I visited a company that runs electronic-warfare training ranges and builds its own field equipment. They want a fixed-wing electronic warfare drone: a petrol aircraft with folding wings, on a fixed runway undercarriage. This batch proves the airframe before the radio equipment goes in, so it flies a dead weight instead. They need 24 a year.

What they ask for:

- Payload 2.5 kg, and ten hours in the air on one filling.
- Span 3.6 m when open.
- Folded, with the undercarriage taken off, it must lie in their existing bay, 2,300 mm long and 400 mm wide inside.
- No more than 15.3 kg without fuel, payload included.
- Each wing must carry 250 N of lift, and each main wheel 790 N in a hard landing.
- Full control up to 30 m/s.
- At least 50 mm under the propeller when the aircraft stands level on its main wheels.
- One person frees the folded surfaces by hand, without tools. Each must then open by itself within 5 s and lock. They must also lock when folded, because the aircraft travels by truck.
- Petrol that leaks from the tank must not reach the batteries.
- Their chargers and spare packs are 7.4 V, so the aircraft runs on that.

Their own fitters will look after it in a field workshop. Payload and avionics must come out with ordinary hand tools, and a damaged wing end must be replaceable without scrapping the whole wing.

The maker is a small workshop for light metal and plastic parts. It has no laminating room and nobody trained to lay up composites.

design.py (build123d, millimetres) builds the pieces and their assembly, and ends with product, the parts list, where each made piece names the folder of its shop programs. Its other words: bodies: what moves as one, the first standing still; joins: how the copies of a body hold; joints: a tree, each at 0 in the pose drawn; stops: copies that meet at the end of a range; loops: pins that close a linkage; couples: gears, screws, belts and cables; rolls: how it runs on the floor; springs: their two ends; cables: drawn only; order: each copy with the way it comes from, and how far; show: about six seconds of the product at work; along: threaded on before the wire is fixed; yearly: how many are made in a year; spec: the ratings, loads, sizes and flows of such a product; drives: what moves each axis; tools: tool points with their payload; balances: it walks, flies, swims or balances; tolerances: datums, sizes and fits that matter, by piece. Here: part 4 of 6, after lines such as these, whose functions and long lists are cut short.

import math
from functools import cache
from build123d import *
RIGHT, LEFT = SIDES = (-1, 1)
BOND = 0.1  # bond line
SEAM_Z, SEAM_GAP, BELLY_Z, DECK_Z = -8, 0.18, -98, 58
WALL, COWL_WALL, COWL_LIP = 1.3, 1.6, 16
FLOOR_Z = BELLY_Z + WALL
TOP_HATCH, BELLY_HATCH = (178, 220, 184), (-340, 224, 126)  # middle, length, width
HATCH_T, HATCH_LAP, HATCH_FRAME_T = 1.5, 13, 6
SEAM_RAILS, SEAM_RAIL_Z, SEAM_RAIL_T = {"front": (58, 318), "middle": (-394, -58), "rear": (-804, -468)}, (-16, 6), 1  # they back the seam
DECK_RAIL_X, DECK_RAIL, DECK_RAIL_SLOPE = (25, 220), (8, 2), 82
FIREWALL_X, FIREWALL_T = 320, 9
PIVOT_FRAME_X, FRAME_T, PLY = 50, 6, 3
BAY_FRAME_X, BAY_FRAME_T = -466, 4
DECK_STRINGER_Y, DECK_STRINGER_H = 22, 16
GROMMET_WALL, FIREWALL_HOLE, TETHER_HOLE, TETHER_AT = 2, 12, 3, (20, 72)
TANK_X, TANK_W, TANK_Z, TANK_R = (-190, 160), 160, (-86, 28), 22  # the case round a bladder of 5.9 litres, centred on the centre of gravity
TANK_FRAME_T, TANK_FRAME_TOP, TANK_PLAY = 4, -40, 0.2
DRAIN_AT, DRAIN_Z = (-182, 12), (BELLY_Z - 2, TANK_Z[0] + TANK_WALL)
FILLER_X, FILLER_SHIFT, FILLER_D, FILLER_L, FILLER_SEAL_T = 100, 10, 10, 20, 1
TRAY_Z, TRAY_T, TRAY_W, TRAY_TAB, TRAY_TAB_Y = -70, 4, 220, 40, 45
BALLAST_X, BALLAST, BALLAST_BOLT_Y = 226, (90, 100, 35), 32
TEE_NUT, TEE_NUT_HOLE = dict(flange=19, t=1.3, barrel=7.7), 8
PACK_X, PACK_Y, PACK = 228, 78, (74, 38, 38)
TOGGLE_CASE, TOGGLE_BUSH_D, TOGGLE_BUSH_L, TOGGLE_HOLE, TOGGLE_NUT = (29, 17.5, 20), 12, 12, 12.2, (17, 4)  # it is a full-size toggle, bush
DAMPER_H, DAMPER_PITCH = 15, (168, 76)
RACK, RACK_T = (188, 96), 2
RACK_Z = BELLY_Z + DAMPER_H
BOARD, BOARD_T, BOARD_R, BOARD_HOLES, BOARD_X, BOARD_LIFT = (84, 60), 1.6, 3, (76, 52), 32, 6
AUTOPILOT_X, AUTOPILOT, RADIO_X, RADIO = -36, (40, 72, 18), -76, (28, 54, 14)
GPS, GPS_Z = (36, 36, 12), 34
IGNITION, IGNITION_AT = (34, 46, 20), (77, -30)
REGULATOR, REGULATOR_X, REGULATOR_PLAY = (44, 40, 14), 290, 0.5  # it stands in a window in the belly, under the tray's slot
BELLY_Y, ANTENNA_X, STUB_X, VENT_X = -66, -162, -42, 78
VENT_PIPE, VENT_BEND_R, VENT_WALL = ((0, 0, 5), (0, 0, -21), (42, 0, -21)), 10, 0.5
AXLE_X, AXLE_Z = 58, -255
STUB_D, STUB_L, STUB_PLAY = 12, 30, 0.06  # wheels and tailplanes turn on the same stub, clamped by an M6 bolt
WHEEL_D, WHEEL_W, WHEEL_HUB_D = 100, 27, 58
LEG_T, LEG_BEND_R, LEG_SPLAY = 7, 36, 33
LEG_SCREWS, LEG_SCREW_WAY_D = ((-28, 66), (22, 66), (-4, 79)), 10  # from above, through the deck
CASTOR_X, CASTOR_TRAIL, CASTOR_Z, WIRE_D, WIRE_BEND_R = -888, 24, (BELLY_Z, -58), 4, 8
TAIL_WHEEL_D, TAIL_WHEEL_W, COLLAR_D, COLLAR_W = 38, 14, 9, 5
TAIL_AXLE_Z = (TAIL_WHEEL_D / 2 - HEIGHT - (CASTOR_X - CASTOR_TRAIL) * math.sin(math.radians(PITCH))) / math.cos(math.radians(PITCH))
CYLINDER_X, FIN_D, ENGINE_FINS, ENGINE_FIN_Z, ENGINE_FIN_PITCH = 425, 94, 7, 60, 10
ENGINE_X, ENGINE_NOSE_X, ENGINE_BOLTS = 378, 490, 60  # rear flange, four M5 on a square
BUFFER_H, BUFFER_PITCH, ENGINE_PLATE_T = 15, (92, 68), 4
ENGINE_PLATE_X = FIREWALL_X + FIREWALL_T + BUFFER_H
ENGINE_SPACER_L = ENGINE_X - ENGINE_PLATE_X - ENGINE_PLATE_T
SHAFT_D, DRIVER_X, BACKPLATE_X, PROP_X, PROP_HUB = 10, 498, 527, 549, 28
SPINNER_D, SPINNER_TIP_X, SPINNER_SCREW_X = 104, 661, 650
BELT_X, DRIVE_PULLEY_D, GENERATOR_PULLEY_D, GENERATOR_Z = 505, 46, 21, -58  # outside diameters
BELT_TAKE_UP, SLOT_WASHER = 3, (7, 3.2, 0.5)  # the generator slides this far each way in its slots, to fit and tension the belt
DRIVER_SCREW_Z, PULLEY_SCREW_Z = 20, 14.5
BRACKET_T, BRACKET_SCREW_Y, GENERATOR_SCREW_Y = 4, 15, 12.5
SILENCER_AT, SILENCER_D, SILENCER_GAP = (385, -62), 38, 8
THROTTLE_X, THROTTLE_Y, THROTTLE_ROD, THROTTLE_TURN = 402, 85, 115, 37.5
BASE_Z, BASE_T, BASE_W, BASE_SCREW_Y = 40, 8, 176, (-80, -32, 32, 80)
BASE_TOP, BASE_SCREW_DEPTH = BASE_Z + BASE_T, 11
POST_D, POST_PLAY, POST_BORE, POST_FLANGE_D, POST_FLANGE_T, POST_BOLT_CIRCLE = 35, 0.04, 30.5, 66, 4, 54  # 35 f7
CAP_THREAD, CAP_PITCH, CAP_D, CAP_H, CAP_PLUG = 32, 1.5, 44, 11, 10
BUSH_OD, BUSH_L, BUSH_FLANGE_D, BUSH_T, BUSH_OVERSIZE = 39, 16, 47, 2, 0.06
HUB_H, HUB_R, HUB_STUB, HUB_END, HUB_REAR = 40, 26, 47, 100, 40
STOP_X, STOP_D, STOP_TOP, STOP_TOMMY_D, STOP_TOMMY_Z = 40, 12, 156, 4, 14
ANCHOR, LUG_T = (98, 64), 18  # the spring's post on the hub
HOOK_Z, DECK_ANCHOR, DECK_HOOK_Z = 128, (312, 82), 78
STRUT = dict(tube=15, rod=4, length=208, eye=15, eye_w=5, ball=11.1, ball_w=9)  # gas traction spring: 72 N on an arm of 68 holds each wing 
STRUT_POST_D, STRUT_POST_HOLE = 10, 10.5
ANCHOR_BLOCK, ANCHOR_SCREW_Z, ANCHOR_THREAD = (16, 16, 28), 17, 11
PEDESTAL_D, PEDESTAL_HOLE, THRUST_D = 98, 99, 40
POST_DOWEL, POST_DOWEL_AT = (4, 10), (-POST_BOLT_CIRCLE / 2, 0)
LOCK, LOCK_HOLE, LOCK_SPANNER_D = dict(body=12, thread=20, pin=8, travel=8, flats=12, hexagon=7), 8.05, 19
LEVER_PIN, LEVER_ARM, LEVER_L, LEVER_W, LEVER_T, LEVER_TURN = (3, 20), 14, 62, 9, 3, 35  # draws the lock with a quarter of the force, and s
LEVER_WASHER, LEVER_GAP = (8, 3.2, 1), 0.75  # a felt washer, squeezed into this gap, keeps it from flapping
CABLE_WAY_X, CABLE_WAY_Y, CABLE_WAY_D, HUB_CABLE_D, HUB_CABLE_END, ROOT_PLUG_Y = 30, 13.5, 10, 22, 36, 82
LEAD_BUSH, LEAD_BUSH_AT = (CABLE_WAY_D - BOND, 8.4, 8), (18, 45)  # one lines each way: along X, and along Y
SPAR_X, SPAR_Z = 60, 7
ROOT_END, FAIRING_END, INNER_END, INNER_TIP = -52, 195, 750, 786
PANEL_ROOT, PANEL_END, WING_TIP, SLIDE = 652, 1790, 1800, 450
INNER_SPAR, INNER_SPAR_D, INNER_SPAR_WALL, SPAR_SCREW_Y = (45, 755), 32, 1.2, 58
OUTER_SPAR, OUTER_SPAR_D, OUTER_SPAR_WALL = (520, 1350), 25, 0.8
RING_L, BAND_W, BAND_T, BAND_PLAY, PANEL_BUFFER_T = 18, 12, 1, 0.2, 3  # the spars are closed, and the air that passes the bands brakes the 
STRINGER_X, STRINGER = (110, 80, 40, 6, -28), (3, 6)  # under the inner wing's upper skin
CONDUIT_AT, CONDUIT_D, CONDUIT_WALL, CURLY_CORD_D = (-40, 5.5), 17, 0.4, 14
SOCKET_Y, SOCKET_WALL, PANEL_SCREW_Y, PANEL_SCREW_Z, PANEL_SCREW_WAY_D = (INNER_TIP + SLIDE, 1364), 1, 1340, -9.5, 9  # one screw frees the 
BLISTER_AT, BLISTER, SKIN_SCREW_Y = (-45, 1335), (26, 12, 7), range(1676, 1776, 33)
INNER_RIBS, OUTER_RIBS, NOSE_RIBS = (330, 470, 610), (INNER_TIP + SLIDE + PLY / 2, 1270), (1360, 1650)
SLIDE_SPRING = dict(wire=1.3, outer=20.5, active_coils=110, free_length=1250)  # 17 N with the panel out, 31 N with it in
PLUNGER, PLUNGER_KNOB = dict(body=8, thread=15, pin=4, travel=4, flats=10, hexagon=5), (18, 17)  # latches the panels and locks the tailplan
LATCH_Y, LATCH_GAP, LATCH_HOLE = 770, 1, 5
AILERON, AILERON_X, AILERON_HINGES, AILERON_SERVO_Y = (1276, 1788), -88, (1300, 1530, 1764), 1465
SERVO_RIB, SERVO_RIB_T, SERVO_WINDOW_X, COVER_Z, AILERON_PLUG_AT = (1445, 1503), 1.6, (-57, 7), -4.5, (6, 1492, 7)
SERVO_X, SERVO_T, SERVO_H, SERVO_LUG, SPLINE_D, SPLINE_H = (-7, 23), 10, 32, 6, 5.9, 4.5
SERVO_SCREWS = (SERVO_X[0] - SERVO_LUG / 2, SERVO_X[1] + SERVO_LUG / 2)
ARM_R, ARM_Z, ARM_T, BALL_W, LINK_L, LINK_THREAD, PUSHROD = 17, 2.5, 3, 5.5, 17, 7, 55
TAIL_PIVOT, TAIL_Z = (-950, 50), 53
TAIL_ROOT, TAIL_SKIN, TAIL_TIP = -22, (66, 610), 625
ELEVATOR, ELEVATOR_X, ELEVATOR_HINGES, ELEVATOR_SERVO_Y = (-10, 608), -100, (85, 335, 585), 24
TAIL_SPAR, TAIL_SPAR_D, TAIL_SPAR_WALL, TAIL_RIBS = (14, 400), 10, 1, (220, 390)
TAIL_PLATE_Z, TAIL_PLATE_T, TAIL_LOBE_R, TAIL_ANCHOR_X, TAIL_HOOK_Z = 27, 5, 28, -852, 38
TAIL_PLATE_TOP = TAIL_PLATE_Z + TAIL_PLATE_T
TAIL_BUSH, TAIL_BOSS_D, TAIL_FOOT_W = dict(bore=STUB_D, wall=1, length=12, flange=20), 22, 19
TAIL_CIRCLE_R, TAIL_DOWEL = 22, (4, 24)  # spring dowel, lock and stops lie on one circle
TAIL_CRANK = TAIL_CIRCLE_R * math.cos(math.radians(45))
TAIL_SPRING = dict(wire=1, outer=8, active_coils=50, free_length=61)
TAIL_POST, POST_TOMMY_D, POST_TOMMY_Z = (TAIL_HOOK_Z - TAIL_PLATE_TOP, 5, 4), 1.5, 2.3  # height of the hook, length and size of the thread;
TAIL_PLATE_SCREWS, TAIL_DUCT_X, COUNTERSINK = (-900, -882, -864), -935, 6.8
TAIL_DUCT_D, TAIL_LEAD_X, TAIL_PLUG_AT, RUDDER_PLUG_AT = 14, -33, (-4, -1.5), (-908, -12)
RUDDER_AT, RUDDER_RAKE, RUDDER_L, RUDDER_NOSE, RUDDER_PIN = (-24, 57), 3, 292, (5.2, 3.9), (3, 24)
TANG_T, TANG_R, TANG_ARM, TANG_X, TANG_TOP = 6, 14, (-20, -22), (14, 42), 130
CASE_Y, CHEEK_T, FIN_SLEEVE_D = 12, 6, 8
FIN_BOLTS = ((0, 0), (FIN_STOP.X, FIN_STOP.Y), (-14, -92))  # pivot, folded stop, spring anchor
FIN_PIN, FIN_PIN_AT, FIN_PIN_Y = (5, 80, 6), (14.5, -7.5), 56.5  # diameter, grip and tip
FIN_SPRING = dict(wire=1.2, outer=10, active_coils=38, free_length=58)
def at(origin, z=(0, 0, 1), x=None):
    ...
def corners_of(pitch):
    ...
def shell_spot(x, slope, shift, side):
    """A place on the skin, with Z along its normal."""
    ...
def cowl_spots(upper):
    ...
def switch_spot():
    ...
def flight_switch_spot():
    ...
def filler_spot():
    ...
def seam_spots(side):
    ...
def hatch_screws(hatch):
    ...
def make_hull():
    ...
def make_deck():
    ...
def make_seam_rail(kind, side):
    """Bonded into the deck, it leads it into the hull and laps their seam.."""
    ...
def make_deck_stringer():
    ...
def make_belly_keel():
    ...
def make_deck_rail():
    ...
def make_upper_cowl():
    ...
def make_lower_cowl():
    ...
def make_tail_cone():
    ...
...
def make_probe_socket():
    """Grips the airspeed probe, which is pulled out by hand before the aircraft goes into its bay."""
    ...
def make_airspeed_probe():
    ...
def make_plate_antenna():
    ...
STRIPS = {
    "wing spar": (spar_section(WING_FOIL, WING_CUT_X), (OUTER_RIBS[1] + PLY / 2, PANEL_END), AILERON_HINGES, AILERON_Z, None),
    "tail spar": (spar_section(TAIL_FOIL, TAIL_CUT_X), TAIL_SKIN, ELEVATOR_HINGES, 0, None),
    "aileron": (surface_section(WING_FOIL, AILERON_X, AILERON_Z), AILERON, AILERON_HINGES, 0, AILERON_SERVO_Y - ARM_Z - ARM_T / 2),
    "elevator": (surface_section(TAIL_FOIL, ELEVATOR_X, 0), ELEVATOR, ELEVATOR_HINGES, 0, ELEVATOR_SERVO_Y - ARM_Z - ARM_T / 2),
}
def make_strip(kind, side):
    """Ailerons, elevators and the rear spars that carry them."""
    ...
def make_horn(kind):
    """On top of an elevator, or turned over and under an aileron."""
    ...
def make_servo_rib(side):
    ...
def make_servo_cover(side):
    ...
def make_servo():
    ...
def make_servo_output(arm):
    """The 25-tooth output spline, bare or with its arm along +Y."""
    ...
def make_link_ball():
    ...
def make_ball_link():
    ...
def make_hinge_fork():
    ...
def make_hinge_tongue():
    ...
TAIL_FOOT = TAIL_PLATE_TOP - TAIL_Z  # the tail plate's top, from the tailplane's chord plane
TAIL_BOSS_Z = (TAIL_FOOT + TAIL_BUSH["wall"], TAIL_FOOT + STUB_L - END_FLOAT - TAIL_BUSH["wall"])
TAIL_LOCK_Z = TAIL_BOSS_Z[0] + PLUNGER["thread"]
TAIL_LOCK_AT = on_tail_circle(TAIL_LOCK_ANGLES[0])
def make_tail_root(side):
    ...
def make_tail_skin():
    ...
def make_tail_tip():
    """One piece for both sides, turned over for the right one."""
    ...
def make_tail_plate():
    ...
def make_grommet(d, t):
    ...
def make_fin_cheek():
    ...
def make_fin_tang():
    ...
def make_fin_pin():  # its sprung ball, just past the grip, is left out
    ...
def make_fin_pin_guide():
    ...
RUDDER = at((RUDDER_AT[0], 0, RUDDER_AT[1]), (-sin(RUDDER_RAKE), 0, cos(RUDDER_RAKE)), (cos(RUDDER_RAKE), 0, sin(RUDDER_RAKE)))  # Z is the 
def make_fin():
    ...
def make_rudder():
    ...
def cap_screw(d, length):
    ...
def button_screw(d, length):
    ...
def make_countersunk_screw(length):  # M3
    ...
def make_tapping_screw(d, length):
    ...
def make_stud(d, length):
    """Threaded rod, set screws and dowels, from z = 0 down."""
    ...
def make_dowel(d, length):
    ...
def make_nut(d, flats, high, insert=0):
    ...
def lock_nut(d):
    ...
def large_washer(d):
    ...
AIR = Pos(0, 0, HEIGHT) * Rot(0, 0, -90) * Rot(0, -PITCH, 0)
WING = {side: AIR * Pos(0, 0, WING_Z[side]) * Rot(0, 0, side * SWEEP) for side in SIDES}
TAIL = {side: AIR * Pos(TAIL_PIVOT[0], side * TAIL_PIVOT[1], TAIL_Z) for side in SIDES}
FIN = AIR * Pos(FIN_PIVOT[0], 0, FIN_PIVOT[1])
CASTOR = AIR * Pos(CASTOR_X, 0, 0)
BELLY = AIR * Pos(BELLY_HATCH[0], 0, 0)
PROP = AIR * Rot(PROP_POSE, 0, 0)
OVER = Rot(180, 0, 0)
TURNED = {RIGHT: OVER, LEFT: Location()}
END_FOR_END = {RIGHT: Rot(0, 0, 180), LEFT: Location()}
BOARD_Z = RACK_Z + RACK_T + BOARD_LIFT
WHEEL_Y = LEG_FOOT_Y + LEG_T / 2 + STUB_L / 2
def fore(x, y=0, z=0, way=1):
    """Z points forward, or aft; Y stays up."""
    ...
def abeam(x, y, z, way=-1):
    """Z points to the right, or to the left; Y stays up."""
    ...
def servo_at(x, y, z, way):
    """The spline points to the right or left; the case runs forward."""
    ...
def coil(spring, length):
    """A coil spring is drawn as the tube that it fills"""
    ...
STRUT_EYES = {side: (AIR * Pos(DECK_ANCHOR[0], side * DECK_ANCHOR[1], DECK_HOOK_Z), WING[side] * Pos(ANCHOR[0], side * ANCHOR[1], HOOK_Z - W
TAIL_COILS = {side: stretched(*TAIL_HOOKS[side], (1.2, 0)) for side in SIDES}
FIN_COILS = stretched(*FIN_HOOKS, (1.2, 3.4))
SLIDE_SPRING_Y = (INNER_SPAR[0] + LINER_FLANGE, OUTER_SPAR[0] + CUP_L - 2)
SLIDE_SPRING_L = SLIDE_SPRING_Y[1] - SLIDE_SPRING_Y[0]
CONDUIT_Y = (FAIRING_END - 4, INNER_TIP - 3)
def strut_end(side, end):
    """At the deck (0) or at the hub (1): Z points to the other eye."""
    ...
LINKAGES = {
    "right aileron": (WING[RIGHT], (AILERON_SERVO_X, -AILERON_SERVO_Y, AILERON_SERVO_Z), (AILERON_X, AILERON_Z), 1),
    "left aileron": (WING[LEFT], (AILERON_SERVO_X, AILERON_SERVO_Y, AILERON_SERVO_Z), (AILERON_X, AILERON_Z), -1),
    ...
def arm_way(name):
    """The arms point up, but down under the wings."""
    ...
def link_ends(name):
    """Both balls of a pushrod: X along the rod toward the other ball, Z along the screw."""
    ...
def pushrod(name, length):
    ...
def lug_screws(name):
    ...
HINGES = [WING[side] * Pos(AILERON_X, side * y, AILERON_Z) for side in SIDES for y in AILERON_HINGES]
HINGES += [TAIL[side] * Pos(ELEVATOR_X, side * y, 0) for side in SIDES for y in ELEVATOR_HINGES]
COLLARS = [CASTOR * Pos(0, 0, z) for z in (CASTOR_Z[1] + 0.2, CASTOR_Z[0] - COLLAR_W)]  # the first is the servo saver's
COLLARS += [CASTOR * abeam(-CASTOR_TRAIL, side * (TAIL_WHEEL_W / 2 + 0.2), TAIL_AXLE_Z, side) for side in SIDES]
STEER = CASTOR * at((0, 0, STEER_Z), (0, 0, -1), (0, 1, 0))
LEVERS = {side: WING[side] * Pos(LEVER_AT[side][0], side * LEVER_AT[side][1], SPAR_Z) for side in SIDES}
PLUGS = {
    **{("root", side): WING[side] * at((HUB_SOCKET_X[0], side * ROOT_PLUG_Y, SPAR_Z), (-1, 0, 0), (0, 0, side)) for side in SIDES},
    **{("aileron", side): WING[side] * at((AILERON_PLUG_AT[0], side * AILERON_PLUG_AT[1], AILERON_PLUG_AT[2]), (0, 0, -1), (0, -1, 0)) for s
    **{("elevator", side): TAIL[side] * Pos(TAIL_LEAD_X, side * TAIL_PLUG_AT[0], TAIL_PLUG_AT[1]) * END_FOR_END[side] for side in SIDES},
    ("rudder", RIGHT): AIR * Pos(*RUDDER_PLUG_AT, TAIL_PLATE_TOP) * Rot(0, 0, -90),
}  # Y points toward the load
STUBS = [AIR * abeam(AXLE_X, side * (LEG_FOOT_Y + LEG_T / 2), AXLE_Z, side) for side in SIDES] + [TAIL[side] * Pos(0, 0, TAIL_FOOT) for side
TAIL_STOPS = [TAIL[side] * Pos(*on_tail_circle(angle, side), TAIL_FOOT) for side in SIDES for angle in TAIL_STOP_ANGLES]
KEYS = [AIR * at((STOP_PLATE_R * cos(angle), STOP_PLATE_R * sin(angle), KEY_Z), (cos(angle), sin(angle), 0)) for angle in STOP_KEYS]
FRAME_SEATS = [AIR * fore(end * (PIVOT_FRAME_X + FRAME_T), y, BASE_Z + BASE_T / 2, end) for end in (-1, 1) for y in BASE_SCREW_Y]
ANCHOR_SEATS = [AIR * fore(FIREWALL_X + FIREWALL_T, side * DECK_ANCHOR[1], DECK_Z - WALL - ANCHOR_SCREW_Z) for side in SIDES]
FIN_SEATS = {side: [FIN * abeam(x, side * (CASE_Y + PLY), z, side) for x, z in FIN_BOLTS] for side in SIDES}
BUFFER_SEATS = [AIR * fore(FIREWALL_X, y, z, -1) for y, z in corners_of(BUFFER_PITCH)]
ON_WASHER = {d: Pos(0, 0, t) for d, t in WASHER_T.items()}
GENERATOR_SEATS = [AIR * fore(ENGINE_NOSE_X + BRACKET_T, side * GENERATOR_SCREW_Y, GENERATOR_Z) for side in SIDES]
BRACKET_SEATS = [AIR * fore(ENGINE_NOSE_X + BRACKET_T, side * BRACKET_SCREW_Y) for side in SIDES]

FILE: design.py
HUB_BUSH = dict(bore=POST_D, wall=BUSH_T, length=BUSH_L, flange=BUSH_FLANGE_D, oversize=BUSH_OVERSIZE)
SHORT_ROD, LONG_ROD = (length - 2 * (LINK_L - LINK_THREAD) for length in (PUSHROD, THROTTLE_ROD))

# Plain turned rings: outside, bore, length
ENGINE_SPACER = (10, 5.3, ENGINE_SPACER_L)
THRUST_SLEEVE = (THRUST_D, POST_D + 0.1, THRUST_Z[1] - THRUST_Z[0])
STUB = (STUB_D - STUB_PLAY, 6.2, STUB_L)
FIN_SLEEVE = (FIN_SLEEVE_D - 0.08, 4.2, 2 * (CASE_Y - CHEEK_T))
FIN_WASHER = (2 * TANG_R - 2, FIN_SLEEVE_D + 0.1, CASE_Y - CHEEK_T - TANG_T / 2 - 0.1)
STRUT_POSTS = {kind: (STRUT_POST_D, 5.3, round(height - STRUT["ball_w"] / 2, 2)) for kind, height in
               (("deck", DECK_HOOK_Z - DECK_Z + WALL), (RIGHT, HOOK_Z - HUB_Z[RIGHT] - LUG_T / 2), (LEFT, HUB_Z[LEFT] - LUG_T / 2 - HOOK_Z))}
UNDER_BALL, ON_BALL = Pos(0, 0, -STRUT["ball_w"] / 2) * OVER, Pos(0, 0, STRUT["ball_w"] / 2)

if __name__ == "__main__":
    assembly = Compound(children=[
        AIR * make_hull(),  # Hull-1
        AIR * make_deck(),  # Deck-1
        *[AIR * place * make_tapping_screw(2.2, 6.5) for side in SIDES for place in seam_spots(side)],  # Seam screw
        *[AIR * abeam(0, side * DECK_STRINGER_Y + PLY / 2, 0) * make_deck_stringer() for side in SIDES],  # Deck stringer
        *[AIR * shell_spot(sum(DECK_RAIL_X) / 2, DECK_RAIL_SLOPE, 0, side) * make_deck_rail() for side in SIDES],  # Deck rail
        AIR * abeam(0, PLY / 2, 0) * make_belly_keel(),  # Belly keel-1
        AIR * make_upper_cowl(),  # Upper cowl-1
        AIR * make_lower_cowl(),  # Lower cowl-1
        *[AIR * place * make_tapping_screw(2.9, 9.5) for upper in (True, False) for place in cowl_spots(upper)],  # Cowl screw
        AIR * make_tail_cone(),  # Tail cone-1
        AIR * Pos(TOP_HATCH[0], 0, DECK_Z) * make_hatch(TOP_HATCH),  # Top hatch-1
        AIR * Pos(TOP_HATCH[0], 0, DECK_Z - WALL - BOND) * OVER * make_hatch_frame(TOP_HATCH),  # Top hatch frame-1
        *[AIR * Pos(TOP_HATCH[0] + x, y, DECK_Z + HATCH_T) * make_tapping_screw(2.9, 9.5) for x, y in hatch_screws(TOP_HATCH)],  # Top hatch screw
        BELLY * Pos(0, 0, BELLY_Z - HATCH_T) * make_hatch(BELLY_HATCH),  # Belly hatch-1
        BELLY * Pos(0, 0, FLOOR_Z + BOND) * make_hatch_frame(BELLY_HATCH),  # Belly hatch frame-1
        *[BELLY * Pos(x, y, BELLY_Z - HATCH_T) * OVER * make_tapping_screw(2.9, 9.5) for x, y in hatch_screws(BELLY_HATCH)],  # Belly hatch screw
        AIR * fore(FIREWALL_X) * make_firewall(),  # Firewall-1
        *[AIR * fore(FIREWALL_X, y, z) * make_grommet(FIREWALL_HOLE, FIREWALL_T) for y, z in FIREWALL_WAYS],  # Firewall grommet
        *[AIR * fore(end * PIVOT_FRAME_X, way=end) * make_pivot_frame() for end in (-1, 1)],  # Pivot frame
        *[AIR * fore(x + end * TANK_PLAY, way=end) * make_tank_frame() for x, end in zip(TANK_X, (-1, 1))],  # Tank frame
        AIR * fore(BAY_FRAME_X) * make_bay_frame(),  # Bay frame-1
        *[AIR * abeam(0, side * (CASE_Y + PLY / 2) + PLY / 2, 0) * make_case_side() for side in SIDES],  # Fin case side
        AIR * Pos(0, 0, TRAY_Z) * make_payload_tray(),  # Payload tray-1
        AIR * Pos(BALLAST_X, 0, TRAY_Z + TRAY_T) * make_ballast(),  # Payload ballast-1
        *[AIR * Pos(BALLAST_X, side * BALLAST_BOLT_Y, TRAY_Z + TRAY_T + BALLAST[2]) * cap_screw(6, 40) for side in SIDES],  # Ballast bolt
        *[AIR * Pos(BALLAST_X, side * BALLAST_BOLT_Y, TRAY_Z) * make_tee_nut(**TEE_NUT) for side in SIDES],  # Ballast nut
        AIR * Pos(*DRAIN_AT, DRAIN_Z[0]) * make_sleeve(WIRE_D, WIRE_D - 2 * VENT_WALL, DRAIN_Z[1] - DRAIN_Z[0]),  # Drain tube-1
        AIR * make_tank(),  # Fuel tank-1
        AIR * Pos(VENT_X, BELLY_Y, BELLY_Z) * make_vent_pipe(),  # Vent pipe-1
        AIR * Pos(VENT_X, BELLY_Y, BELLY_Z) * make_vent_elbow(),  # Vent elbow-1
        AIR * filler_spot() * make_sleeve(FILLER_D + 6, FILLER_D, FILLER_SEAL_T),  # Filler seal-1
        AIR * filler_spot() * Pos(0, 0, FILLER_SEAL_T) * make_filler_valve(),  # Filler valve-1
        AIR * filler_spot() * Pos(0, 0, -WALL) * OVER * make_nut(FILLER_D, 17, 5),  # Filler nut-1

        *[AIR * Pos(PACK_X, side * PACK_Y, TRAY_Z + TRAY_T) * make_unit(PACK, ((-28, 0), (28, 0))) for side in SIDES],  # Battery pack
        *[AIR * Pos(PACK_X, side * PACK_Y, TRAY_Z + TRAY_T) * make_strap() for side in SIDES],  # Battery strap
        AIR * switch_spot() * Pos(0, 0, -WALL) * make_toggle_switch(),  # Power switch-1
        AIR * switch_spot() * make_nut(6, 10, 3.2),  # Switch nut-1
        AIR * flight_switch_spot() * Pos(0, 0, -WALL) * make_flight_switch(),  # Flight switch-1
        AIR * flight_switch_spot() * make_nut(TOGGLE_BUSH_D, *TOGGLE_NUT),  # Flight switch nut-1
        AIR * Pos(REGULATOR_X, 0, BELLY_Z) * make_regulator(),  # Charge regulator-1
        AIR * fore(FIREWALL_X + FIREWALL_T, *IGNITION_AT) * make_unit(IGNITION, ((8, -12), (-8, -12))),  # Ignition module-1
        *[BELLY * Pos(x, y, RACK_Z) * OVER * make_buffer(15, DAMPER_H, 4, 10, -5) for x, y in corners_of(DAMPER_PITCH)],  # Rack damper
        *[BELLY * Pos(x, y, BELLY_Z - HATCH_T) * OVER * button_screw(4, 6) for x, y in corners_of(DAMPER_PITCH)],  # Damper screw
        *[BELLY * Pos(x, y, RACK_Z + RACK_T) * lock_nut(4) for x, y in corners_of(DAMPER_PITCH)],  # Damper nut
        BELLY * Pos(0, 0, RACK_Z) * make_avionics_rack(),  # Avionics rack-1
        *[BELLY * Pos(BOARD_X + x, y, RACK_Z + RACK_T) * make_sleeve(6, 3.2, BOARD_LIFT) for x, y in corners_of(BOARD_HOLES)],  # Board spacer
        BELLY * Pos(BOARD_X, 0, BOARD_Z) * make_power_board(),  # Power board-1
        *[BELLY * Pos(BOARD_X + x, y, BOARD_Z + BOARD_T) * cap_screw(3, 12) for x, y in corners_of(BOARD_HOLES)],  # Board screw
        *[BELLY * Pos(BOARD_X + x, y, RACK_Z) * OVER * make_nut(3, 5.5, 2.4) for x, y in corners_of(BOARD_HOLES)],  # Board nut
        BELLY * Pos(AUTOPILOT_X, 0, RACK_Z + RACK_T) * make_unit(AUTOPILOT, ((12, 0), (12, -24), (12, 24), (-12, 0), (-12, 24))),  # Autopilot-1
        BELLY * Pos(RADIO_X, 0, RACK_Z + RACK_T) * make_unit(RADIO, ((-7, 0), (7, 0), (0, -18), (0, 18))),  # Datalink radio-1
        AIR * Pos(BAY_FRAME_X + BAY_FRAME_T + GPS[0] / 2, 0, GPS_Z) * OVER * make_unit(GPS, ((0, 0),)),  # Satellite receiver-1
        AIR * Pos(ANTENNA_X, BELLY_Y, BELLY_Z) * make_stub_antenna(8, 33),  # Datalink antenna-1
        AIR * Pos(STUB_X, BELLY_Y, BELLY_Z) * make_stub_antenna(7, 20),  # Diversity antenna-1

        AIR * make_main_leg(RIGHT),  # Right leg-1
        AIR * make_main_leg(LEFT),  # Left leg-1
        *[AIR * Pos(x, side * y, BASE_TOP) * cap_screw(5, 16) for side in SIDES for x, y in LEG_SCREWS],  # Leg screw
        *[AIR * abeam(AXLE_X, side * WHEEL_Y, AXLE_Z, side) * make_tyre(WHEEL_D, WHEEL_W, WHEEL_HUB_D) for side in SIDES],  # Tyre
        *[AIR * abeam(AXLE_X, side * WHEEL_Y, AXLE_Z, side) * make_wheel_hub(WHEEL_HUB_D, STUB_L - 0.4, STUB_D) for side in SIDES],  # Wheel hub
        *[place * make_sleeve(*STUB) for place in STUBS],  # Stub axle
        *[place * Pos(0, 0, STUB_L) * large_washer(6) for place in STUBS],  # Stub washer
        *[place * Pos(0, 0, STUB_L) * ON_WASHER[6] * cap_screw(6, 50) for place in STUBS],  # Stub bolt
        *[place * Pos(0, 0, -plate) * OVER * lock_nut(6) for place, plate in zip(STUBS, (LEG_T, LEG_T, TAIL_PLATE_T, TAIL_PLATE_T))],  # Stub nut
        CASTOR * make_tail_leg(),  # Tail leg-1
        *[place * make_wheel_collar() for place in COLLARS[1:]],  # Shaft collar
        *[place * abeam(0, WIRE_D / 2 + 3, COLLAR_W / 2, 1) * make_stud(3, 3) for place in COLLARS],  # Collar screw
        CASTOR * abeam(-CASTOR_TRAIL, 0, TAIL_AXLE_Z) * make_tyre(TAIL_WHEEL_D, TAIL_WHEEL_W - 2, 20),  # Tail tyre-1
        CASTOR * abeam(-CASTOR_TRAIL, 0, TAIL_AXLE_Z) * make_wheel_hub(20, TAIL_WHEEL_W, WIRE_D + 0.1),  # Tail wheel hub-1
        STEER * make_servo(),  # Steering servo-1
        STEER * make_servo_saver(),  # Servo saver-1
        *[STEER * abeam(x, -1, -SERVO_H / 2) * make_tapping_screw(2.2, 6.5) for x in SERVO_SCREWS],  # Steering servo screw

        AIR * make_engine(),  # Engine-1
        AIR * make_crankshaft(),  # Crankshaft-1
        AIR * make_carburettor(),  # Carburettor-1
        AIR * abeam(THROTTLE_X, THROTTLE_Y, 0, 1) * make_servo_output(True),  # Throttle lever-1
        AIR * make_air_filter(),  # Air filter-1
        AIR * make_silencer(),  # Silencer-1
        AIR * make_silencer_wrap(),  # Silencer wrap-1
        AIR * Pos(CYLINDER_X, 0, PLUG_Z) * make_plug_cap(),  # Plug cap-1
        AIR * Pos(CYLINDER_X, 0, PLUG_Z + 22) * make_plug_boot(),  # Plug boot-1
        AIR * Pos(*SILENCER_AT, -168) * make_sleeve(25, 19.6, 48),  # Exhaust hose-1
        AIR * Pos(*SILENCER_AT, -132) * make_hose_clamp(),  # Hose clamp-1
        AIR * fore(ENGINE_PLATE_X) * make_engine_plate(),  # Engine plate-1
        *[AIR * fore(ENGINE_X, y, z, -1) * make_sleeve(*ENGINE_SPACER) for y, z in corners_of((ENGINE_BOLTS, ENGINE_BOLTS))],  # Engine spacer
        *[AIR * fore(ENGINE_PLATE_X, y, z, -1) * cap_screw(5, 45) for y, z in corners_of((ENGINE_BOLTS, ENGINE_BOLTS))],  # Engine screw
        *[AIR * fore(FIREWALL_X + FIREWALL_T, y, z) * make_buffer(20, BUFFER_H, 6, 18, 18) for y, z in corners_of(BUFFER_PITCH)],  # Engine buffer
        *[seat * large_washer(6) for seat in BUFFER_SEATS],  # Buffer washer
        *[AIR * fore(ENGINE_PLATE_X + ENGINE_PLATE_T, y, z) * lock_nut(6) for y, z in corners_of(BUFFER_PITCH)],  # Engine plate nut
        *[seat * ON_WASHER[6] * lock_nut(6) for seat in BUFFER_SEATS],  # Buffer nut
        AIR * fore(ENGINE_NOSE_X) * make_generator_bracket(),  # Generator bracket-1
        *[seat * make_sleeve(*SLOT_WASHER) for seat in GENERATOR_SEATS],  # Generator washer
        *[seat * button_screw(3, 10) for seat in (*BRACKET_SEATS, *[place * Pos(0, 0, SLOT_WASHER[2]) for place in GENERATOR_SEATS])],  # Generator screw
        AIR * Pos(ENGINE_NOSE_X, 0, GENERATOR_Z) * make_generator(),  # Generator-1
        AIR * Pos(ENGINE_NOSE_X, 0, GENERATOR_Z) * make_generator_shaft(),  # Generator shaft-1

        AIR * at((DRIVER_X, 0, GENERATOR_Z), (1, 0, 0), (0, 0, 1)) * make_generator_pulley(),  # Generator pulley-1
        AIR * Pos(DRIVER_X + PULLEY_SCREW_Z, 0, GENERATOR_Z + 7) * make_stud(3, 5),  # Pulley set screw-1
        AIR * at((DRIVER_X, 0, 0), (1, 0, 0), (0, 0, 1)) * make_prop_driver(),  # Propeller driver-1
        AIR * Pos(DRIVER_X + DRIVER_SCREW_Z, 0, 16) * make_stud(5, 12),  # Driver set screw-1
        AIR * fore(BELT_X) * make_belt(),  # Generator belt-1
        AIR * make_backplate(),  # Spinner backplate-1
        PROP * Pos(PROP_X + PROP_HUB / 2, 0, 0) * make_propeller(),  # Propeller-1
        AIR * fore(PROP_NUT_X) * make_prop_nut(),  # Propeller nut-1
        PROP * make_spinner(),  # Spinner-1
        AIR * fore(SPINNER_SCREW_X) * cap_screw(4, 50),  # Spinner screw-1
        AIR * make_throttle_bracket(),  # Throttle bracket-1

        AIR * Pos(0, 0, BASE_Z) * make_base_plate(),  # Base plate-1
        *[seat * large_washer(4) for seat in FRAME_SEATS],  # Frame washer
        *[seat * ON_WASHER[4] * button_screw(4, 16) for seat in FRAME_SEATS],  # Frame screw
        AIR * make_wing_post(),  # Wing post-1
        AIR * Pos(*POST_DOWEL_AT, BASE_TOP + POST_FLANGE_T - POST_DOWEL[1]) * make_dowel(*POST_DOWEL),  # Post dowel-1
        *[AIR * Pos(x, y, BASE_TOP + POST_FLANGE_T) * cap_screw(6, 12) for x, y in POST_BOLTS],  # Post screw
        AIR * Pos(STOP_X, 0, BASE_TOP) * make_stop_post(),  # Stop post-1
        AIR * make_pedestal(),  # Pedestal-1
        AIR * Pos(0, 0, THRUST_Z[0]) * make_sleeve(*THRUST_SLEEVE),  # Thrust sleeve-1
        AIR * Pos(0, 0, STOP_PLATE_Z) * make_stop_plate(),  # Stop plate-1
        *[place * make_stud(4, 10) for place in KEYS],  # Key screw
        AIR * Pos(0, 0, POST_TOP) * make_pivot_cap(),  # Pivot cap-1
        *[AIR * Pos(FIREWALL_X, side * DECK_ANCHOR[1], DECK_Z - WALL) * make_anchor_block() for side in SIDES],  # Anchor block
        *[seat * large_washer(4) for seat in ANCHOR_SEATS],  # Anchor washer
        *[seat * ON_WASHER[4] * button_screw(4, 16) for seat in ANCHOR_SEATS],  # Anchor screw
        *[deck * UNDER_BALL * make_sleeve(*STRUT_POSTS["deck"]) for deck, _ in STRUT_EYES.values()],  # Deck spring post
        STRUT_EYES[RIGHT][1] * UNDER_BALL * make_sleeve(*STRUT_POSTS[RIGHT]),  # Short spring post-1
        STRUT_EYES[LEFT][1] * UNDER_BALL * make_sleeve(*STRUT_POSTS[LEFT]),  # Long spring post-1
        *[strut_end(side, 0) * make_strut_tube() for side in SIDES],  # Wing spring
        *[strut_end(side, 1) * make_strut_rod() for side in SIDES],  # Wing spring rod
        *[eye * make_strut_ball() for side in SIDES for eye in STRUT_EYES[side]],  # Wing spring ball
        *[deck * ON_BALL * cap_screw(5, 35) for deck, _ in STRUT_EYES.values()],  # Deck post screw
        STRUT_EYES[RIGHT][1] * ON_BALL * cap_screw(5, 25),  # Short post screw-1
        STRUT_EYES[LEFT][1] * ON_BALL * cap_screw(5, 40),  # Long post screw-1

        *[WING[side] * Pos(0, 0, SPAR_Z) * TURNED[side] * make_wing_hub() for side in SIDES],  # Wing hub
        *[WING[side] * Pos(0, 0, SPAR_Z) * end * Pos(0, 0, HUB_H / 2) * make_flanged_bush(**HUB_BUSH) for side in SIDES for end in TURNED.values()],  # Hub bush
        *[WING[side] * place * make_sleeve(*LEAD_BUSH) for side in SIDES for place in (fore(LEAD_BUSH_AT[0], side * CABLE_WAY_Y, SPAR_Z), abeam(CABLE_WAY_X, side * LEAD_BUSH_AT[1], SPAR_Z, side))],  # Lead bush
        *[WING[side] * fore(-HUB_REAR, 0, SPAR_Z, -1) * make_plunger_body(**LOCK) for side in SIDES],  # Lock body
        *[WING[side] * fore(-HUB_REAR, 0, SPAR_Z, -1) * make_plunger_pin(**LOCK) for side in SIDES],  # Lock pin
        *[LEVERS[side] * TURNED[side] * make_lock_lever() for side in SIDES],  # Lock lever
        *[LEVERS[side] * Pos(0, 0, LEVER_T / 2 + LEVER_GAP - LEVER_WASHER[2]) * make_sleeve(*LEVER_WASHER) for side in SIDES],  # Lever washer
        *[LEVERS[side] * Pos(0, 0, -LEVER_PIN[1] / 2) * make_dowel(*LEVER_PIN) for side in SIDES],  # Lever pin
        WING[RIGHT] * make_root_fairing(RIGHT),  # Right root fairing-1
        WING[LEFT] * make_root_fairing(LEFT),  # Left root fairing-1
        WING[LEFT] * make_root_bumper(),  # Root bumper-1
        *[WING[side] * Pos(SPAR_X, side * INNER_SPAR[0], SPAR_Z) * END_FOR_END[side] * make_inner_spar() for side in SIDES],  # Inner spar
        *[WING[side] * Pos(SPAR_X, side * SPAR_SCREW_Y, SPAR_Z - HUB_H / 2) * OVER * button_screw(4, 6) for side in SIDES],  # Spar screw
        *[WING[side] * abeam(0, side * y, 0) * make_rib("inner") for side in SIDES for y in INNER_RIBS],  # Inner rib
        *[WING[side] * Pos(0, side * sum(STRINGER_Y) / 2, 0) * on_foil(x, INNER_RIB_INSET) * make_stringer() for side in SIDES for x in STRINGER_X],  # Wing stringer
        *[WING[side] * Pos(0, side * sum(EDGE_STRIPS["inner"][2]) / 2, 0) * make_edge_strip("inner") for side in SIDES],  # Inner trailing edge
        *[WING[side] * abeam(CONDUIT_AT[0], side * CONDUIT_Y[0], CONDUIT_AT[1], side) * make_sleeve(CONDUIT_D, CONDUIT_D - 2 * CONDUIT_WALL, CONDUIT_Y[1] - CONDUIT_Y[0]) for side in SIDES],  # Lead conduit
        *[WING[side] * Pos(0, side * (FAIRING_END + INNER_END) / 2, 0) * make_inner_skin() for side in SIDES],  # Inner skin
        WING[RIGHT] * make_tip_rib(RIGHT),  # Right tip rib-1
        WING[LEFT] * make_tip_rib(LEFT),  # Left tip rib-1
        *[WING[side] * fore(LATCH_X, side * LATCH_Y, SPAR_Z, -1) * make_plunger_body(**PLUNGER) for side in SIDES],  # Latch body
        *[WING[side] * fore(LATCH_X, side * LATCH_Y, SPAR_Z, -1) * make_plunger_pin(**PLUNGER, knob=PLUNGER_KNOB) for side in SIDES],  # Latch pin
        *[WING[side] * abeam(SPAR_X, side * INNER_SPAR[0], SPAR_Z, side) * make_spring_guide() for side in SIDES],  # Spring guide
        *[WING[side] * abeam(SPAR_X, side * SLIDE_SPRING_Y[0], SPAR_Z, side) * coil(SLIDE_SPRING, SLIDE_SPRING_L) for side in SIDES],  # Panel spring

        *[WING[side] * Pos(SPAR_X, side * OUTER_SPAR[0], SPAR_Z) * TURNED[side] * make_outer_spar() for side in SIDES],  # Outer spar
        *[WING[side] * abeam(SPAR_X, side * OUTER_SPAR[0], SPAR_Z, side) * make_spring_cup() for side in SIDES],  # Spring cup
        *[WING[side] * abeam(SPAR_X, side * y, SPAR_Z, side) * make_slide_ring() for side in SIDES for y in RING_Y],  # Slide ring
        *[WING[side] * abeam(SPAR_X, side * (y + RING_GROOVE[1][0]), SPAR_Z, side) * make_sleeve(BAND_D, 2 * RING_GROOVE[0], BAND_W) for side in SIDES for y in RING_Y],  # Wear band
        *[WING[side] * abeam(SPAR_X, side * INNER_SPAR[1], SPAR_Z, -side) * make_sleeve(RING_D, OUTER_SPAR_D, PANEL_BUFFER_T) for side in SIDES],  # Panel buffer
        *[WING[side] * Pos(SPAR_X, side * OUTER_SPAR[1], SPAR_Z) * END_FOR_END[side] * make_spar_nose() for side in SIDES],  # Spar nose
        *[WING[side] * Pos(SPAR_X, side * PANEL_SCREW_Y, SPAR_Z + PANEL_NUT_Z) * Rot(0, 0, 30) * make_nut(*PANEL_NUT) for side in SIDES],  # Panel nut
        *[WING[side] * Pos(SPAR_X, side * PANEL_SCREW_Y, PANEL_SCREW_Z) * OVER * button_screw(4, 10) for side in SIDES],  # Panel screw
        *[WING[side] * Pos(SPAR_X, 0, SPAR_Z) * END_FOR_END[side] * make_spar_socket() for side in SIDES],  # Spar socket
        *[WING[side] * Pos(0, side * sum(EDGE_STRIPS["outer"][2]) / 2, 0) * make_edge_strip("outer") for side in SIDES],  # Outer trailing edge
        *[WING[side] * Pos(0, side * BLISTER_AT[1], 0) * on_foil(BLISTER_AT[0]) * make_blister() for side in SIDES],  # Panel blister
        *[WING[side] * Pos(0, side * y, 0) * on_foil(SKIN_SCREW_X) * make_tapping_screw(2.2, 6.5) for side in SIDES for y in SKIN_SCREW_Y],  # Skin screw
        WING[RIGHT] * Pos(0, -PANEL_ROOT, 0) * make_collar(RIGHT),  # Right collar-1
        WING[LEFT] * Pos(0, PANEL_ROOT, 0) * make_collar(LEFT),  # Left collar-1
        WING[RIGHT] * make_outer_skin(RIGHT),  # Right outer skin-1
        WING[LEFT] * make_outer_skin(LEFT),  # Left outer skin-1
        *[WING[side] * abeam(0, side * y, 0) * make_rib("outer") for side in SIDES for y in OUTER_RIBS],  # Outer rib
        *[WING[side] * abeam(0, side * y, 0) * make_rib("nose") for side in SIDES for y in NOSE_RIBS],  # Nose rib
        WING[RIGHT] * make_servo_rib(RIGHT),  # Right servo rib-1
        WING[LEFT] * make_servo_rib(LEFT),  # Left servo rib-1
        WING[RIGHT] * make_servo_cover(RIGHT),  # Right servo cover-1
        WING[LEFT] * make_servo_cover(LEFT),  # Left servo cover-1
        *[WING[side] * Pos(x, side * y, COVER_Z - 2) * OVER * make_tapping_screw(2.2, 6.5) for side in SIDES for x, y in COVER_SCREWS],  # Cover screw
        WING[RIGHT] * make_strip("wing spar", RIGHT),  # Right wing rear spar-1
        WING[LEFT] * make_strip("wing spar", LEFT),  # Left wing rear spar-1
        WING[RIGHT] * make_wing_tip(RIGHT),  # Right wing tip-1
        WING[LEFT] * make_wing_tip(LEFT),  # Left wing tip-1
        WING[LEFT] * Pos(0, PROBE_Y, 0) * make_probe_socket(),  # Probe socket-1
        WING[LEFT] * Pos(0, PROBE_Y, 0) * make_airspeed_probe(),  # Airspeed probe-1
        WING[LEFT] * make_plate_antenna(),  # Plate antenna-1
        WING[RIGHT] * Pos(AILERON_X, 0, AILERON_Z) * make_strip("aileron", RIGHT),  # Right aileron-1
        WING[LEFT] * Pos(AILERON_X, 0, AILERON_Z) * make_strip("aileron", LEFT),  # Left aileron-1
        *[WING[side] * abeam(AILERON_X, side * STRIPS["aileron"][4], AILERON_Z) * OVER * make_horn("aileron") for side in SIDES],  # Aileron horn

        AIR * Pos(0, 0, TAIL_PLATE_Z) * make_tail_plate(),  # Tail plate-1
        AIR * Pos(TAIL_DUCT_X, 0, TAIL_PLATE_Z) * make_grommet(TAIL_DUCT_D, TAIL_PLATE_T),  # Grommet-1
        *[AIR * Pos(x, side * (CASE_Y - CHEEK_T / 2), TAIL_PLATE_TOP) * make_countersunk_screw(12) for side in SIDES for x in TAIL_PLATE_SCREWS],  # Tail plate screw
        *[AIR * Pos(TAIL_ANCHOR_X, side * (TAIL_PIVOT[1] - TAIL_CRANK), TAIL_PLATE_TOP) * make_spring_post() for side in SIDES],  # Tail spring post
        *[place * coil(TAIL_SPRING, length) for place, length in TAIL_COILS.values()],  # Tailplane spring
        *[place * cap_screw(6, 12) for place in TAIL_STOPS],  # Tail stop screw
        *[place * Pos(0, 0, -TAIL_PLATE_T) * OVER * lock_nut(6) for place in TAIL_STOPS],  # Tail stop nut
        *[TAIL[side] * Pos(0, 0, z) * end * make_flanged_bush(**TAIL_BUSH) for side in SIDES for z, end in zip(TAIL_BOSS_Z, TURNED.values())],  # Tailplane bush
        *[TAIL[side] * Pos(TAIL_CRANK, -side * TAIL_CRANK, TAIL_FOOT + 0.5) * make_dowel(*TAIL_DOWEL) for side in SIDES],  # Spring dowel
        *[TAIL[side] * Pos(TAIL_LOCK_AT[0], side * TAIL_LOCK_AT[1], TAIL_LOCK_Z) * make_plunger_body(**PLUNGER) for side in SIDES],  # Tail lock body
        *[TAIL[side] * Pos(TAIL_LOCK_AT[0], side * TAIL_LOCK_AT[1], TAIL_LOCK_Z) * make_plunger_pin(**PLUNGER, knob=PLUNGER_KNOB) for side in SIDES],  # Tail lock pin
        TAIL[RIGHT] * make_tail_root(RIGHT),  # Right tailplane root-1
        TAIL[LEFT] * make_tail_root(LEFT),  # Left tailplane root-1
        *[TAIL[side] * Pos(0, side * TAIL_SPAR[0], 0) * END_FOR_END[side] * make_tail_spar() for side in SIDES],  # Tailplane spar
        *[TAIL[side] * abeam(0, side * y, 0) * make_rib("tail") for side in SIDES for y in TAIL_RIBS],  # Tailplane rib
        *[TAIL[side] * Pos(0, side * sum(TAIL_SKIN) / 2, 0) * make_tail_skin() for side in SIDES],  # Tailplane skin
        TAIL[RIGHT] * make_strip("tail spar", RIGHT),  # Right tailplane rear spar-1
        TAIL[LEFT] * make_strip("tail spar", LEFT),  # Left tailplane rear spar-1
        *[TAIL[side] * TURNED[side] * make_tail_tip() for side in SIDES],  # Tailplane tip
        TAIL[RIGHT] * Pos(ELEVATOR_X, 0, 0) * make_strip("elevator", RIGHT),  # Right elevator-1
        TAIL[LEFT] * Pos(ELEVATOR_X, 0, 0) * make_strip("elevator", LEFT),  # Left elevator-1
        *[TAIL[side] * abeam(ELEVATOR_X, side * STRIPS["elevator"][4], 0) * make_horn("elevator") for side in SIDES],  # Elevator horn

        *[FIN * abeam(0, side * (CASE_Y - CHEEK_T / 2), 0) * make_fin_cheek() for side in SIDES],  # Fin cheek
        *[FIN * abeam(x, CASE_Y - CHEEK_T, z) * make_sleeve(*FIN_SLEEVE) for x, z in FIN_BOLTS],  # Fin sleeve
        *[seat * large_washer(4) for side in SIDES for seat in FIN_SEATS[side]],  # Case washer
        *[seat * ON_WASHER[4] * cap_screw(4, 40) for seat in FIN_SEATS[LEFT]],  # Fin bolt
        *[seat * ON_WASHER[4] * lock_nut(4) for seat in FIN_SEATS[RIGHT]],  # Fin nut
        FIN * abeam(FIN_PIN_AT[0], FIN_PIN_Y, FIN_PIN_AT[1], LEFT) * make_fin_pin(),  # Fin pin-1
        FIN * abeam(FIN_PIN_AT[0], CASE_Y + PLY, FIN_PIN_AT[1], LEFT) * make_fin_pin_guide(),  # Fin pin guide-1
        *[FIN * abeam(0, side * (CASE_Y - CHEEK_T), 0, -side) * make_sleeve(*FIN_WASHER) for side in SIDES],  # Fin washer
        FIN_COILS[0] * coil(FIN_SPRING, FIN_COILS[1]),  # Fin spring-1
        FIN * abeam(0, 0, 0) * make_fin_tang(),  # Fin tang-1
        FIN * make_fin(),  # Fin-1
        FIN * RUDDER * make_rudder(),  # Rudder-1
        FIN * RUDDER * Pos(0, 0, RUDDER_L - 9) * make_dowel(*RUDDER_PIN),  # Rudder pin-1
        FIN * RUDDER * make_servo(),  # Rudder servo-1
        FIN * RUDDER * make_servo_output(False),  # Rudder spline-1
        *[FIN * RUDDER * abeam(x, -1, -SERVO_H / 2) * make_tapping_screw(2.2, 6.5) for x in SERVO_SCREWS],  # Rudder servo screw

        *[frame * servo_at(*spline, out) * make_servo() for frame, spline, _, out in LINKAGES.values()],  # Servo
        *[frame * abeam(*spline, out) * END_FOR_END[arm_way(name)] * make_servo_output(True) for name, (frame, spline, _, out) in LINKAGES.items()],  # Servo arm
        *[place * make_tapping_screw(2.2, 6.5) for name in LINKAGES for place in lug_screws(name)],  # Servo screw
        *[place * make_link_ball() for name in LINKAGES for place in link_ends(name)],  # Link ball
        *[place * make_ball_link() for name in LINKAGES for place in link_ends(name)],  # Link eye
        *[place * Pos(0, 0, BALL_W / 2) * cap_screw(3, 12) for name in LINKAGES for place in link_ends(name)],  # Link screw
        *[place * Pos(0, 0, -BALL_W / 2 - ARM_T) * OVER * make_nut(3, 5.5, 2.4) for name in LINKAGES for place in link_ends(name)],  # Link nut
        *[pushrod(name, SHORT_ROD) * make_stud(3, SHORT_ROD) for name in list(LINKAGES)[:4]],  # Pushrod
        pushrod("throttle", LONG_ROD) * make_stud(3, LONG_ROD),  # Throttle rod-1
        *[place * at((LINK_L, 0, 0), (1, 0, 0)) * make_nut(3, 5.5, 2.4) for name in LINKAGES for place in link_ends(name)],  # Pushrod nut
        *[place * make_hinge_fork() for place in HINGES],  # Hinge fork
        *[place * make_hinge_tongue() for place in HINGES],  # Hinge tongue
        *[place * make_lead_plug() for place in PLUGS.values()],  # Lead plug

        AIR * make_tank_case(),  # Tank case-1
        AIR * make_seam_rail("front", RIGHT),  # Right front seam rail-1
        AIR * make_seam_rail("front", LEFT),  # Left front seam rail-1
        AIR * make_seam_rail("middle", RIGHT),  # Right middle seam rail-1
        AIR * make_seam_rail("middle", LEFT),  # Left middle seam rail-1
        AIR * make_seam_rail("rear", RIGHT),  # Right rear seam rail-1
        AIR * make_seam_rail("rear", LEFT),  # Left rear seam rail-1
    ])


# ---------------------------------------------------------------- product

HAND = {RIGHT: "right", LEFT: "left"}


def copies(name, last, first=1):
    return [f"{name}-{k}" for k in range(first, last + 1)]


def of(side, name, each=1, first=1):
    """One side's copies of a piece that both sides share; the right side's come first."""
    first += each * (side == LEFT)
    return copies(name, first + each - 1, first)


def one(side, name):
    return of(side, name)[0]


def own(side, name):
    """The copy of a handed piece."""
    return f"{HAND[side].title()} {name}-1"


def made(material, finish, *names, **more):
    return {name: {"folder": name.lower().replace(" ", "_"), "material": material, "finish": finish, **more} for name in names}


def pair(*names):
    return [own(side, name)[:-2] for name in names for side in SIDES]


def bought(name, material, finish, grams, *threads):
    return {"bought": name, "material": material, "finish": finish, "grams": grams, **({"threads": list(threads)} if threads else {})}


def standard(size, *names):
    return {name: {"bought": size} for name in names}


def thread(male, d, start, end, pitch=None):
    return {"male": male, "d": d, "pitch": pitch or {3: 0.5, 4: 0.7, 5: 0.8, 6: 1, 8: 1.25}[d], "from": list(start), "to": list(end)}


def tapped(piece, *threads):
    return {name: {**entry, "threads": list(threads)} for name, entry in piece.items()}


RED, WHITE, AL, AL_HARD, AL_SHEET = "#d0142c paint", "#f2f2f0 paint", "aluminium 6061-T6", "aluminium 7075-T6", "aluminium 5052-H32"
ENGINE = "two-stroke petrol aero motor 30 cm3 2.8 kW 8500 rpm, with carburettor, air filter, silencer and plug cap"
GENERATOR = "brushless generator 36 x 42, 120 W at 18000 rpm"
GAS_SPRING = "gas traction spring 4/15 with ball eyes, stroke 160, closed length 223, 72 N, oil-damped to 0.1 m/s"
SERVO = "digital wing servo 30 x 10 x 35, 7.4 V 2 A, 1 N m, steel gears"
WHEEL, TAIL_WHEEL = "wheel 100 x 27 with a plain bearing, bore 12", "model tail wheel 38 x 12, bore 4"
LOCK_UNIT, PLUNGER_UNIT = "index plunger M12 x 1.5 with a lifting eye, hardened pin 8, travel 8", "index plunger M8x1, pin 4, travel 4, no rest position"
LINK_UNIT, HINGE_UNIT = "ball link M3", "pinned hinge point 3 mm"
PROBE_UNIT = "pitot-static probe 4 mm with digital sensor, 5 V, on a four-pole jack plug, with its rubber-lined socket"
ARM_THREAD = thread(False, 3, (0, ARM_R, ARM_Z + ARM_T), (0, ARM_R, ARM_Z))

# Threads in metal that have no lock nut or jam nut are put together with medium thread locker; those that clamp plastic, with silicone sealant.
PIECES = {
    **made("copolyester", RED, "Hull"),
    **made("copolyester", WHITE, "Deck", "Top hatch"),
    **made("copolyester", RED, "Belly hatch"),
    **made("PA12", WHITE, "Upper cowl", "Tail cone", "Pedestal", "Fin", "Tailplane tip", *pair("root fairing", "collar", "wing tip", "tailplane root")),
    **made("PA12", RED, "Lower cowl", "Rudder", "Panel blister", *pair("servo cover")),
    **made("PA12", "white plastic", "Throttle bracket", "Vent elbow", "Tank case", "Fin pin guide", "Spring guide", "Spring cup", "Spar nose", "Spar socket",
           *pair("tip rib", "servo rib", *[f"{kind} seam rail" for kind in SEAM_RAILS])),
    **made("PA12", "black plastic", "Root bumper"),
    **made("plywood", "plywood", "Firewall", "Top hatch frame", "Belly hatch frame", "Pivot frame", "Tank frame", "Bay frame", "Fin case side", "Payload tray", "Inner rib", "Outer rib", "Nose rib", "Tailplane rib",
           "Deck stringer", "Belly keel"),
    **made("spruce", "spruce", "Wing stringer", "Inner trailing edge", "Outer trailing edge"),
    **made("spruce", RED, *pair("aileron", "elevator", "wing rear spar")),
    **made("spruce", WHITE, *pair("tailplane rear spar")),
    **made(AL_SHEET, WHITE, "Inner skin", "Tailplane skin"),
    **made(AL_SHEET, RED, *pair("outer skin")),
    **made(AL_HARD, "#8a8d90 paint", *pair("leg")),
    **made("PVC", "#4a4c50 plastic", "Deck rail"),
    **made(AL, "aluminium", "Engine plate", "Engine spacer", "Generator bracket", "Tailplane spar"),
    **made(AL_HARD, "aluminium", "Outer spar", "Fin tang", "Thrust sleeve", "Stop plate", "Stub axle", "Deck spring post", "Short spring post", "Long spring post"),
    **made("mild steel S235", "dark grey paint", "Payload ballast"),
    **made("brass C260", "brass", "Vent pipe", "Drain tube"),
    **made("stainless spring steel 301", "stainless steel", "Tail leg"),
    **made("stainless steel 303", "stainless steel", "Fin sleeve"),
    **made("acetal (POM)", "white plastic", "Fin washer"),
    **made("phenolic laminate", "brown plastic", "Slide ring"),
    **made("stainless steel 304", "stainless steel", "Panel spring", "Tailplane spring", "Fin spring"),
    **made("FR4", "green", "Power board"),

    **tapped(made(AL_HARD, "aluminium", "Base plate"), *[thread(False, 6, (x, y, BASE_T), (x, y, 0)) for x, y in POST_BOLTS], thread(False, 6, (STOP_X, 0, BASE_T), (STOP_X, 0, 0))),
    **tapped(made("alloy steel 42CrMo4", "steel", "Wing post"), thread(False, CAP_THREAD, (0, 0, POST_TOP), (0, 0, POST_TOP - CAP_PLUG - 1), CAP_PITCH)),
    **tapped(made(AL_HARD, "aluminium", "Pivot cap"), thread(True, CAP_THREAD, (0, 0, -3), (0, 0, -CAP_PLUG), CAP_PITCH)),
    **tapped(made(AL_HARD, "aluminium", "Stop post"), thread(True, 6, (0, 0, -1.5), (0, 0, -BASE_T))),
    **tapped(made(AL_HARD, "aluminium", "Wing hub"), thread(False, 5, (*ANCHOR, LUG_T / 2), (*ANCHOR, -LUG_T / 2))),
    **tapped(made(AL, "aluminium", "Anchor block"), thread(False, 5, (DECK_ANCHOR[0] - FIREWALL_X, 0, 0), (DECK_ANCHOR[0] - FIREWALL_X, 0, -ANCHOR_THREAD))),
    **tapped(made(AL_HARD, "aluminium", "Tail plate"), *[thread(False, 4, (TAIL_ANCHOR_X, y, TAIL_PLATE_T), (TAIL_ANCHOR_X, y, 0)) for y in (TAIL_CRANK - TAIL_PIVOT[1], TAIL_PIVOT[1] - TAIL_CRANK)]),
    **tapped(made("stainless steel 303", "stainless steel", "Tail spring post"), thread(True, TAIL_POST[2], (0, 0, -1.5), (0, 0, -TAIL_POST[1]))),
    **made(AL, "aluminium", "Avionics rack", "Fin cheek", "Generator pulley", "Propeller driver", "Aileron horn", "Elevator horn", "Lock lever"),
    **made(AL_HARD, "aluminium", "Inner spar"),

    "Engine": bought(ENGINE, "aluminium", "#d8d4cc paint", 820, *[thread(False, 5, (ENGINE_X, y, z), (ENGINE_X + 10, y, z)) for y, z in corners_of((ENGINE_BOLTS, ENGINE_BOLTS))],
                     *[thread(False, 3, (ENGINE_NOSE_X, side * BRACKET_SCREW_Y, 0), (ENGINE_NOSE_X - 9, side * BRACKET_SCREW_Y, 0)) for side in SIDES]),
    "Crankshaft": bought(ENGINE, "steel", "steel", 200, thread(True, SHAFT_D, (PROP_NUT_X - 4, 0, 0), (PROP_NUT_X + 16, 0, 0), 1)),
    "Carburettor": bought(ENGINE, "aluminium", "aluminium", 110),
    "Throttle lever": bought(ENGINE, "steel", "zinc steel", 5, ARM_THREAD),
    "Air filter": bought(ENGINE, "aluminium", "aluminium", 50),
    "Silencer": bought(ENGINE, "aluminium", "aluminium", 130),
    "Plug cap": bought(ENGINE, "steel", "zinc steel", 15),
    "Plug boot": bought(ENGINE, "silicone", "#c0281e rubber", 6),
    "Exhaust hose": bought("silicone exhaust hose 20 x 25, 48 long", "silicone", "dark grey rubber", 10),
    "Silencer wrap": bought("woven glass-fibre exhaust band 25 x 2, 550 C", "fabric", "#d8d0b8 fabric", 22),
    "Hose clamp": bought("worm-drive hose clip 16 to 27", "stainless steel", "stainless steel", 9),
    "Engine buffer": bought("oil-proof vibration mount 20 x 15, two studs M6 x 18", "rubber NBR", "black rubber", 19, thread(True, 6, (0, 0, 0), (0, 0, -18)), thread(True, 6, (0, 0, BUFFER_H), (0, 0, BUFFER_H + 18))),
    "Rack damper": bought("vibration mount 15 x 15, stud and tapped hole M4", "rubber NR", "black rubber", 7, thread(True, 4, (0, 0, 0), (0, 0, -10)), thread(False, 4, (0, 0, DAMPER_H), (0, 0, DAMPER_H - 5))),
    "Generator": bought(GENERATOR, "aluminium", "black paint", 128, *[thread(False, 3, (0, side * GENERATOR_SCREW_Y, 0), (-7, side * GENERATOR_SCREW_Y, 0)) for side in SIDES]),
    "Generator shaft": bought(GENERATOR, "steel", "steel", 7),
    "Generator belt": bought("corded polyurethane V-belt 3M 224, 3 x 2, 60 degrees, set to 15 N a strand", "TPU", "black rubber", 1),
    "Propeller": bought("two-blade wooden propeller 483 x 254 (19 x 10 inch), bore 10", "beech", "#a8622c varnished wood", 110),
    "Spinner": bought("aluminium spinner cone 104 mm", "aluminium", "polished aluminium", 110),
    "Spinner backplate": bought("aluminium spinner backplate 104 mm, bore 10", "aluminium", "polished aluminium", 90),
    "Propeller nut": bought("spinner adapter nut M10 x 1, tapped M4", "aluminium", "aluminium", 25, thread(False, SHAFT_D, (0, 0, 0), (0, 0, 18), 1), thread(False, 4, (0, 0, 32), (0, 0, 18))),
    "Fuel tank": bought("petrol bladder 6 litres with clunk, filter, three barbed elbows and a sprung non-return valve in its vent, opening outward at 25 mbar", "TPU", "yellow rubber", 173),
    "Filler seal": bought("flat sealing ring 10 x 16 x 1", "rubber NBR", "black rubber", 0.2),
    "Ballast nut": bought("tee nut M6 x 9 without prongs, for bonding", "mild steel", "zinc steel", 3.8, thread(False, 6, (0, 0, -TEE_NUT["t"]), (0, 0, 9 - TEE_NUT["t"]))),
    "Wing spring": bought(GAS_SPRING, "steel", "zinc steel", 62),
    "Wing spring rod": bought(GAS_SPRING, "steel", "chrome", 22),
    "Wing spring ball": bought(GAS_SPRING, "steel", "steel", 3),
    "Wear band": {**bought("PTFE guide band 12 x 1, split", "PTFE", "white plastic", 2.3), "flexible": True},
    "Panel buffer": bought("rubber ring 25 x 29 x 3", "rubber NBR", "black rubber", 0.6),
    "Lever washer": bought("felt washer 3.2 x 8 x 1", "felt", "grey felt", 0.02),
    "Lead bush": bought("nylon cable bush 10 x 8.4 x 8", "PA6", "black plastic", 0.2),
    "Lead conduit": bought("spiral-wound polyester tube 17 x 0.4, 592 long", "PET", "clear", 16),
    "Lead plug": bought("keyed latching in-line plug and socket, 3 A, up to eight ways", "PA6", "black plastic", 1.5),
    "Filler valve": bought("self-sealing petrol filler valve, bush M10 x 1, for hose of 3 mm bore", "aluminium", "aluminium", 5, thread(True, FILLER_D, (0, 0, 0), (0, 0, 8 - FILLER_L), 1)),
    "Battery pack": bought("lithium-ion pack 2S2P 7.4 V 5 Ah 15 A, with protection and thermistor", "PVC", "blue plastic", 200),
    "Battery strap": bought("hook-and-loop strap 16 x 200", "fabric", "black fabric", 4),
    "Power switch": bought("miniature toggle switch, two poles of 6 A 30 V in parallel, bush M6 x 0.75", "brass", "chrome", 6, thread(True, 6, (0, 0, 0), (0, 0, 7), 0.75)),  # ignition rail only
    "Flight switch": bought("sealed toggle switch, on-off, one pole of 20 A 30 V DC, solder lugs, bush M12 x 1 with a locking ring", "brass", "chrome", 25,
                            thread(True, TOGGLE_BUSH_D, (0, 0, 0), (0, 0, TOGGLE_BUSH_L), 1)),
    "Flight switch nut": bought("thin panel nut M12x1, hexagon 17, 4 thick, brass", "brass", "nickel", 4.95, thread(False, TOGGLE_BUSH_D, (0, 0, 0), (0, 0, TOGGLE_NUT[1]), 1)),
    "Charge regulator": bought("three-phase rectifier and twin 8.4 V supply, 10 A and 3 A, charging each pack at 2.5 A at most, on a flanged and finned heat sink", "aluminium", "black paint", 79),
    "Ignition module": bought("capacitor-discharge ignition 7.4 V 1 A", "aluminium", "aluminium", 100),
    "Autopilot": bought("autopilot 5 V 0.5 A with inertial and pressure sensors", "PC", "dark grey plastic", 70),
    "Datalink radio": bought("datalink radio 900 MHz 1 W, 5 V 0.8 A", "aluminium", "aluminium", 35),
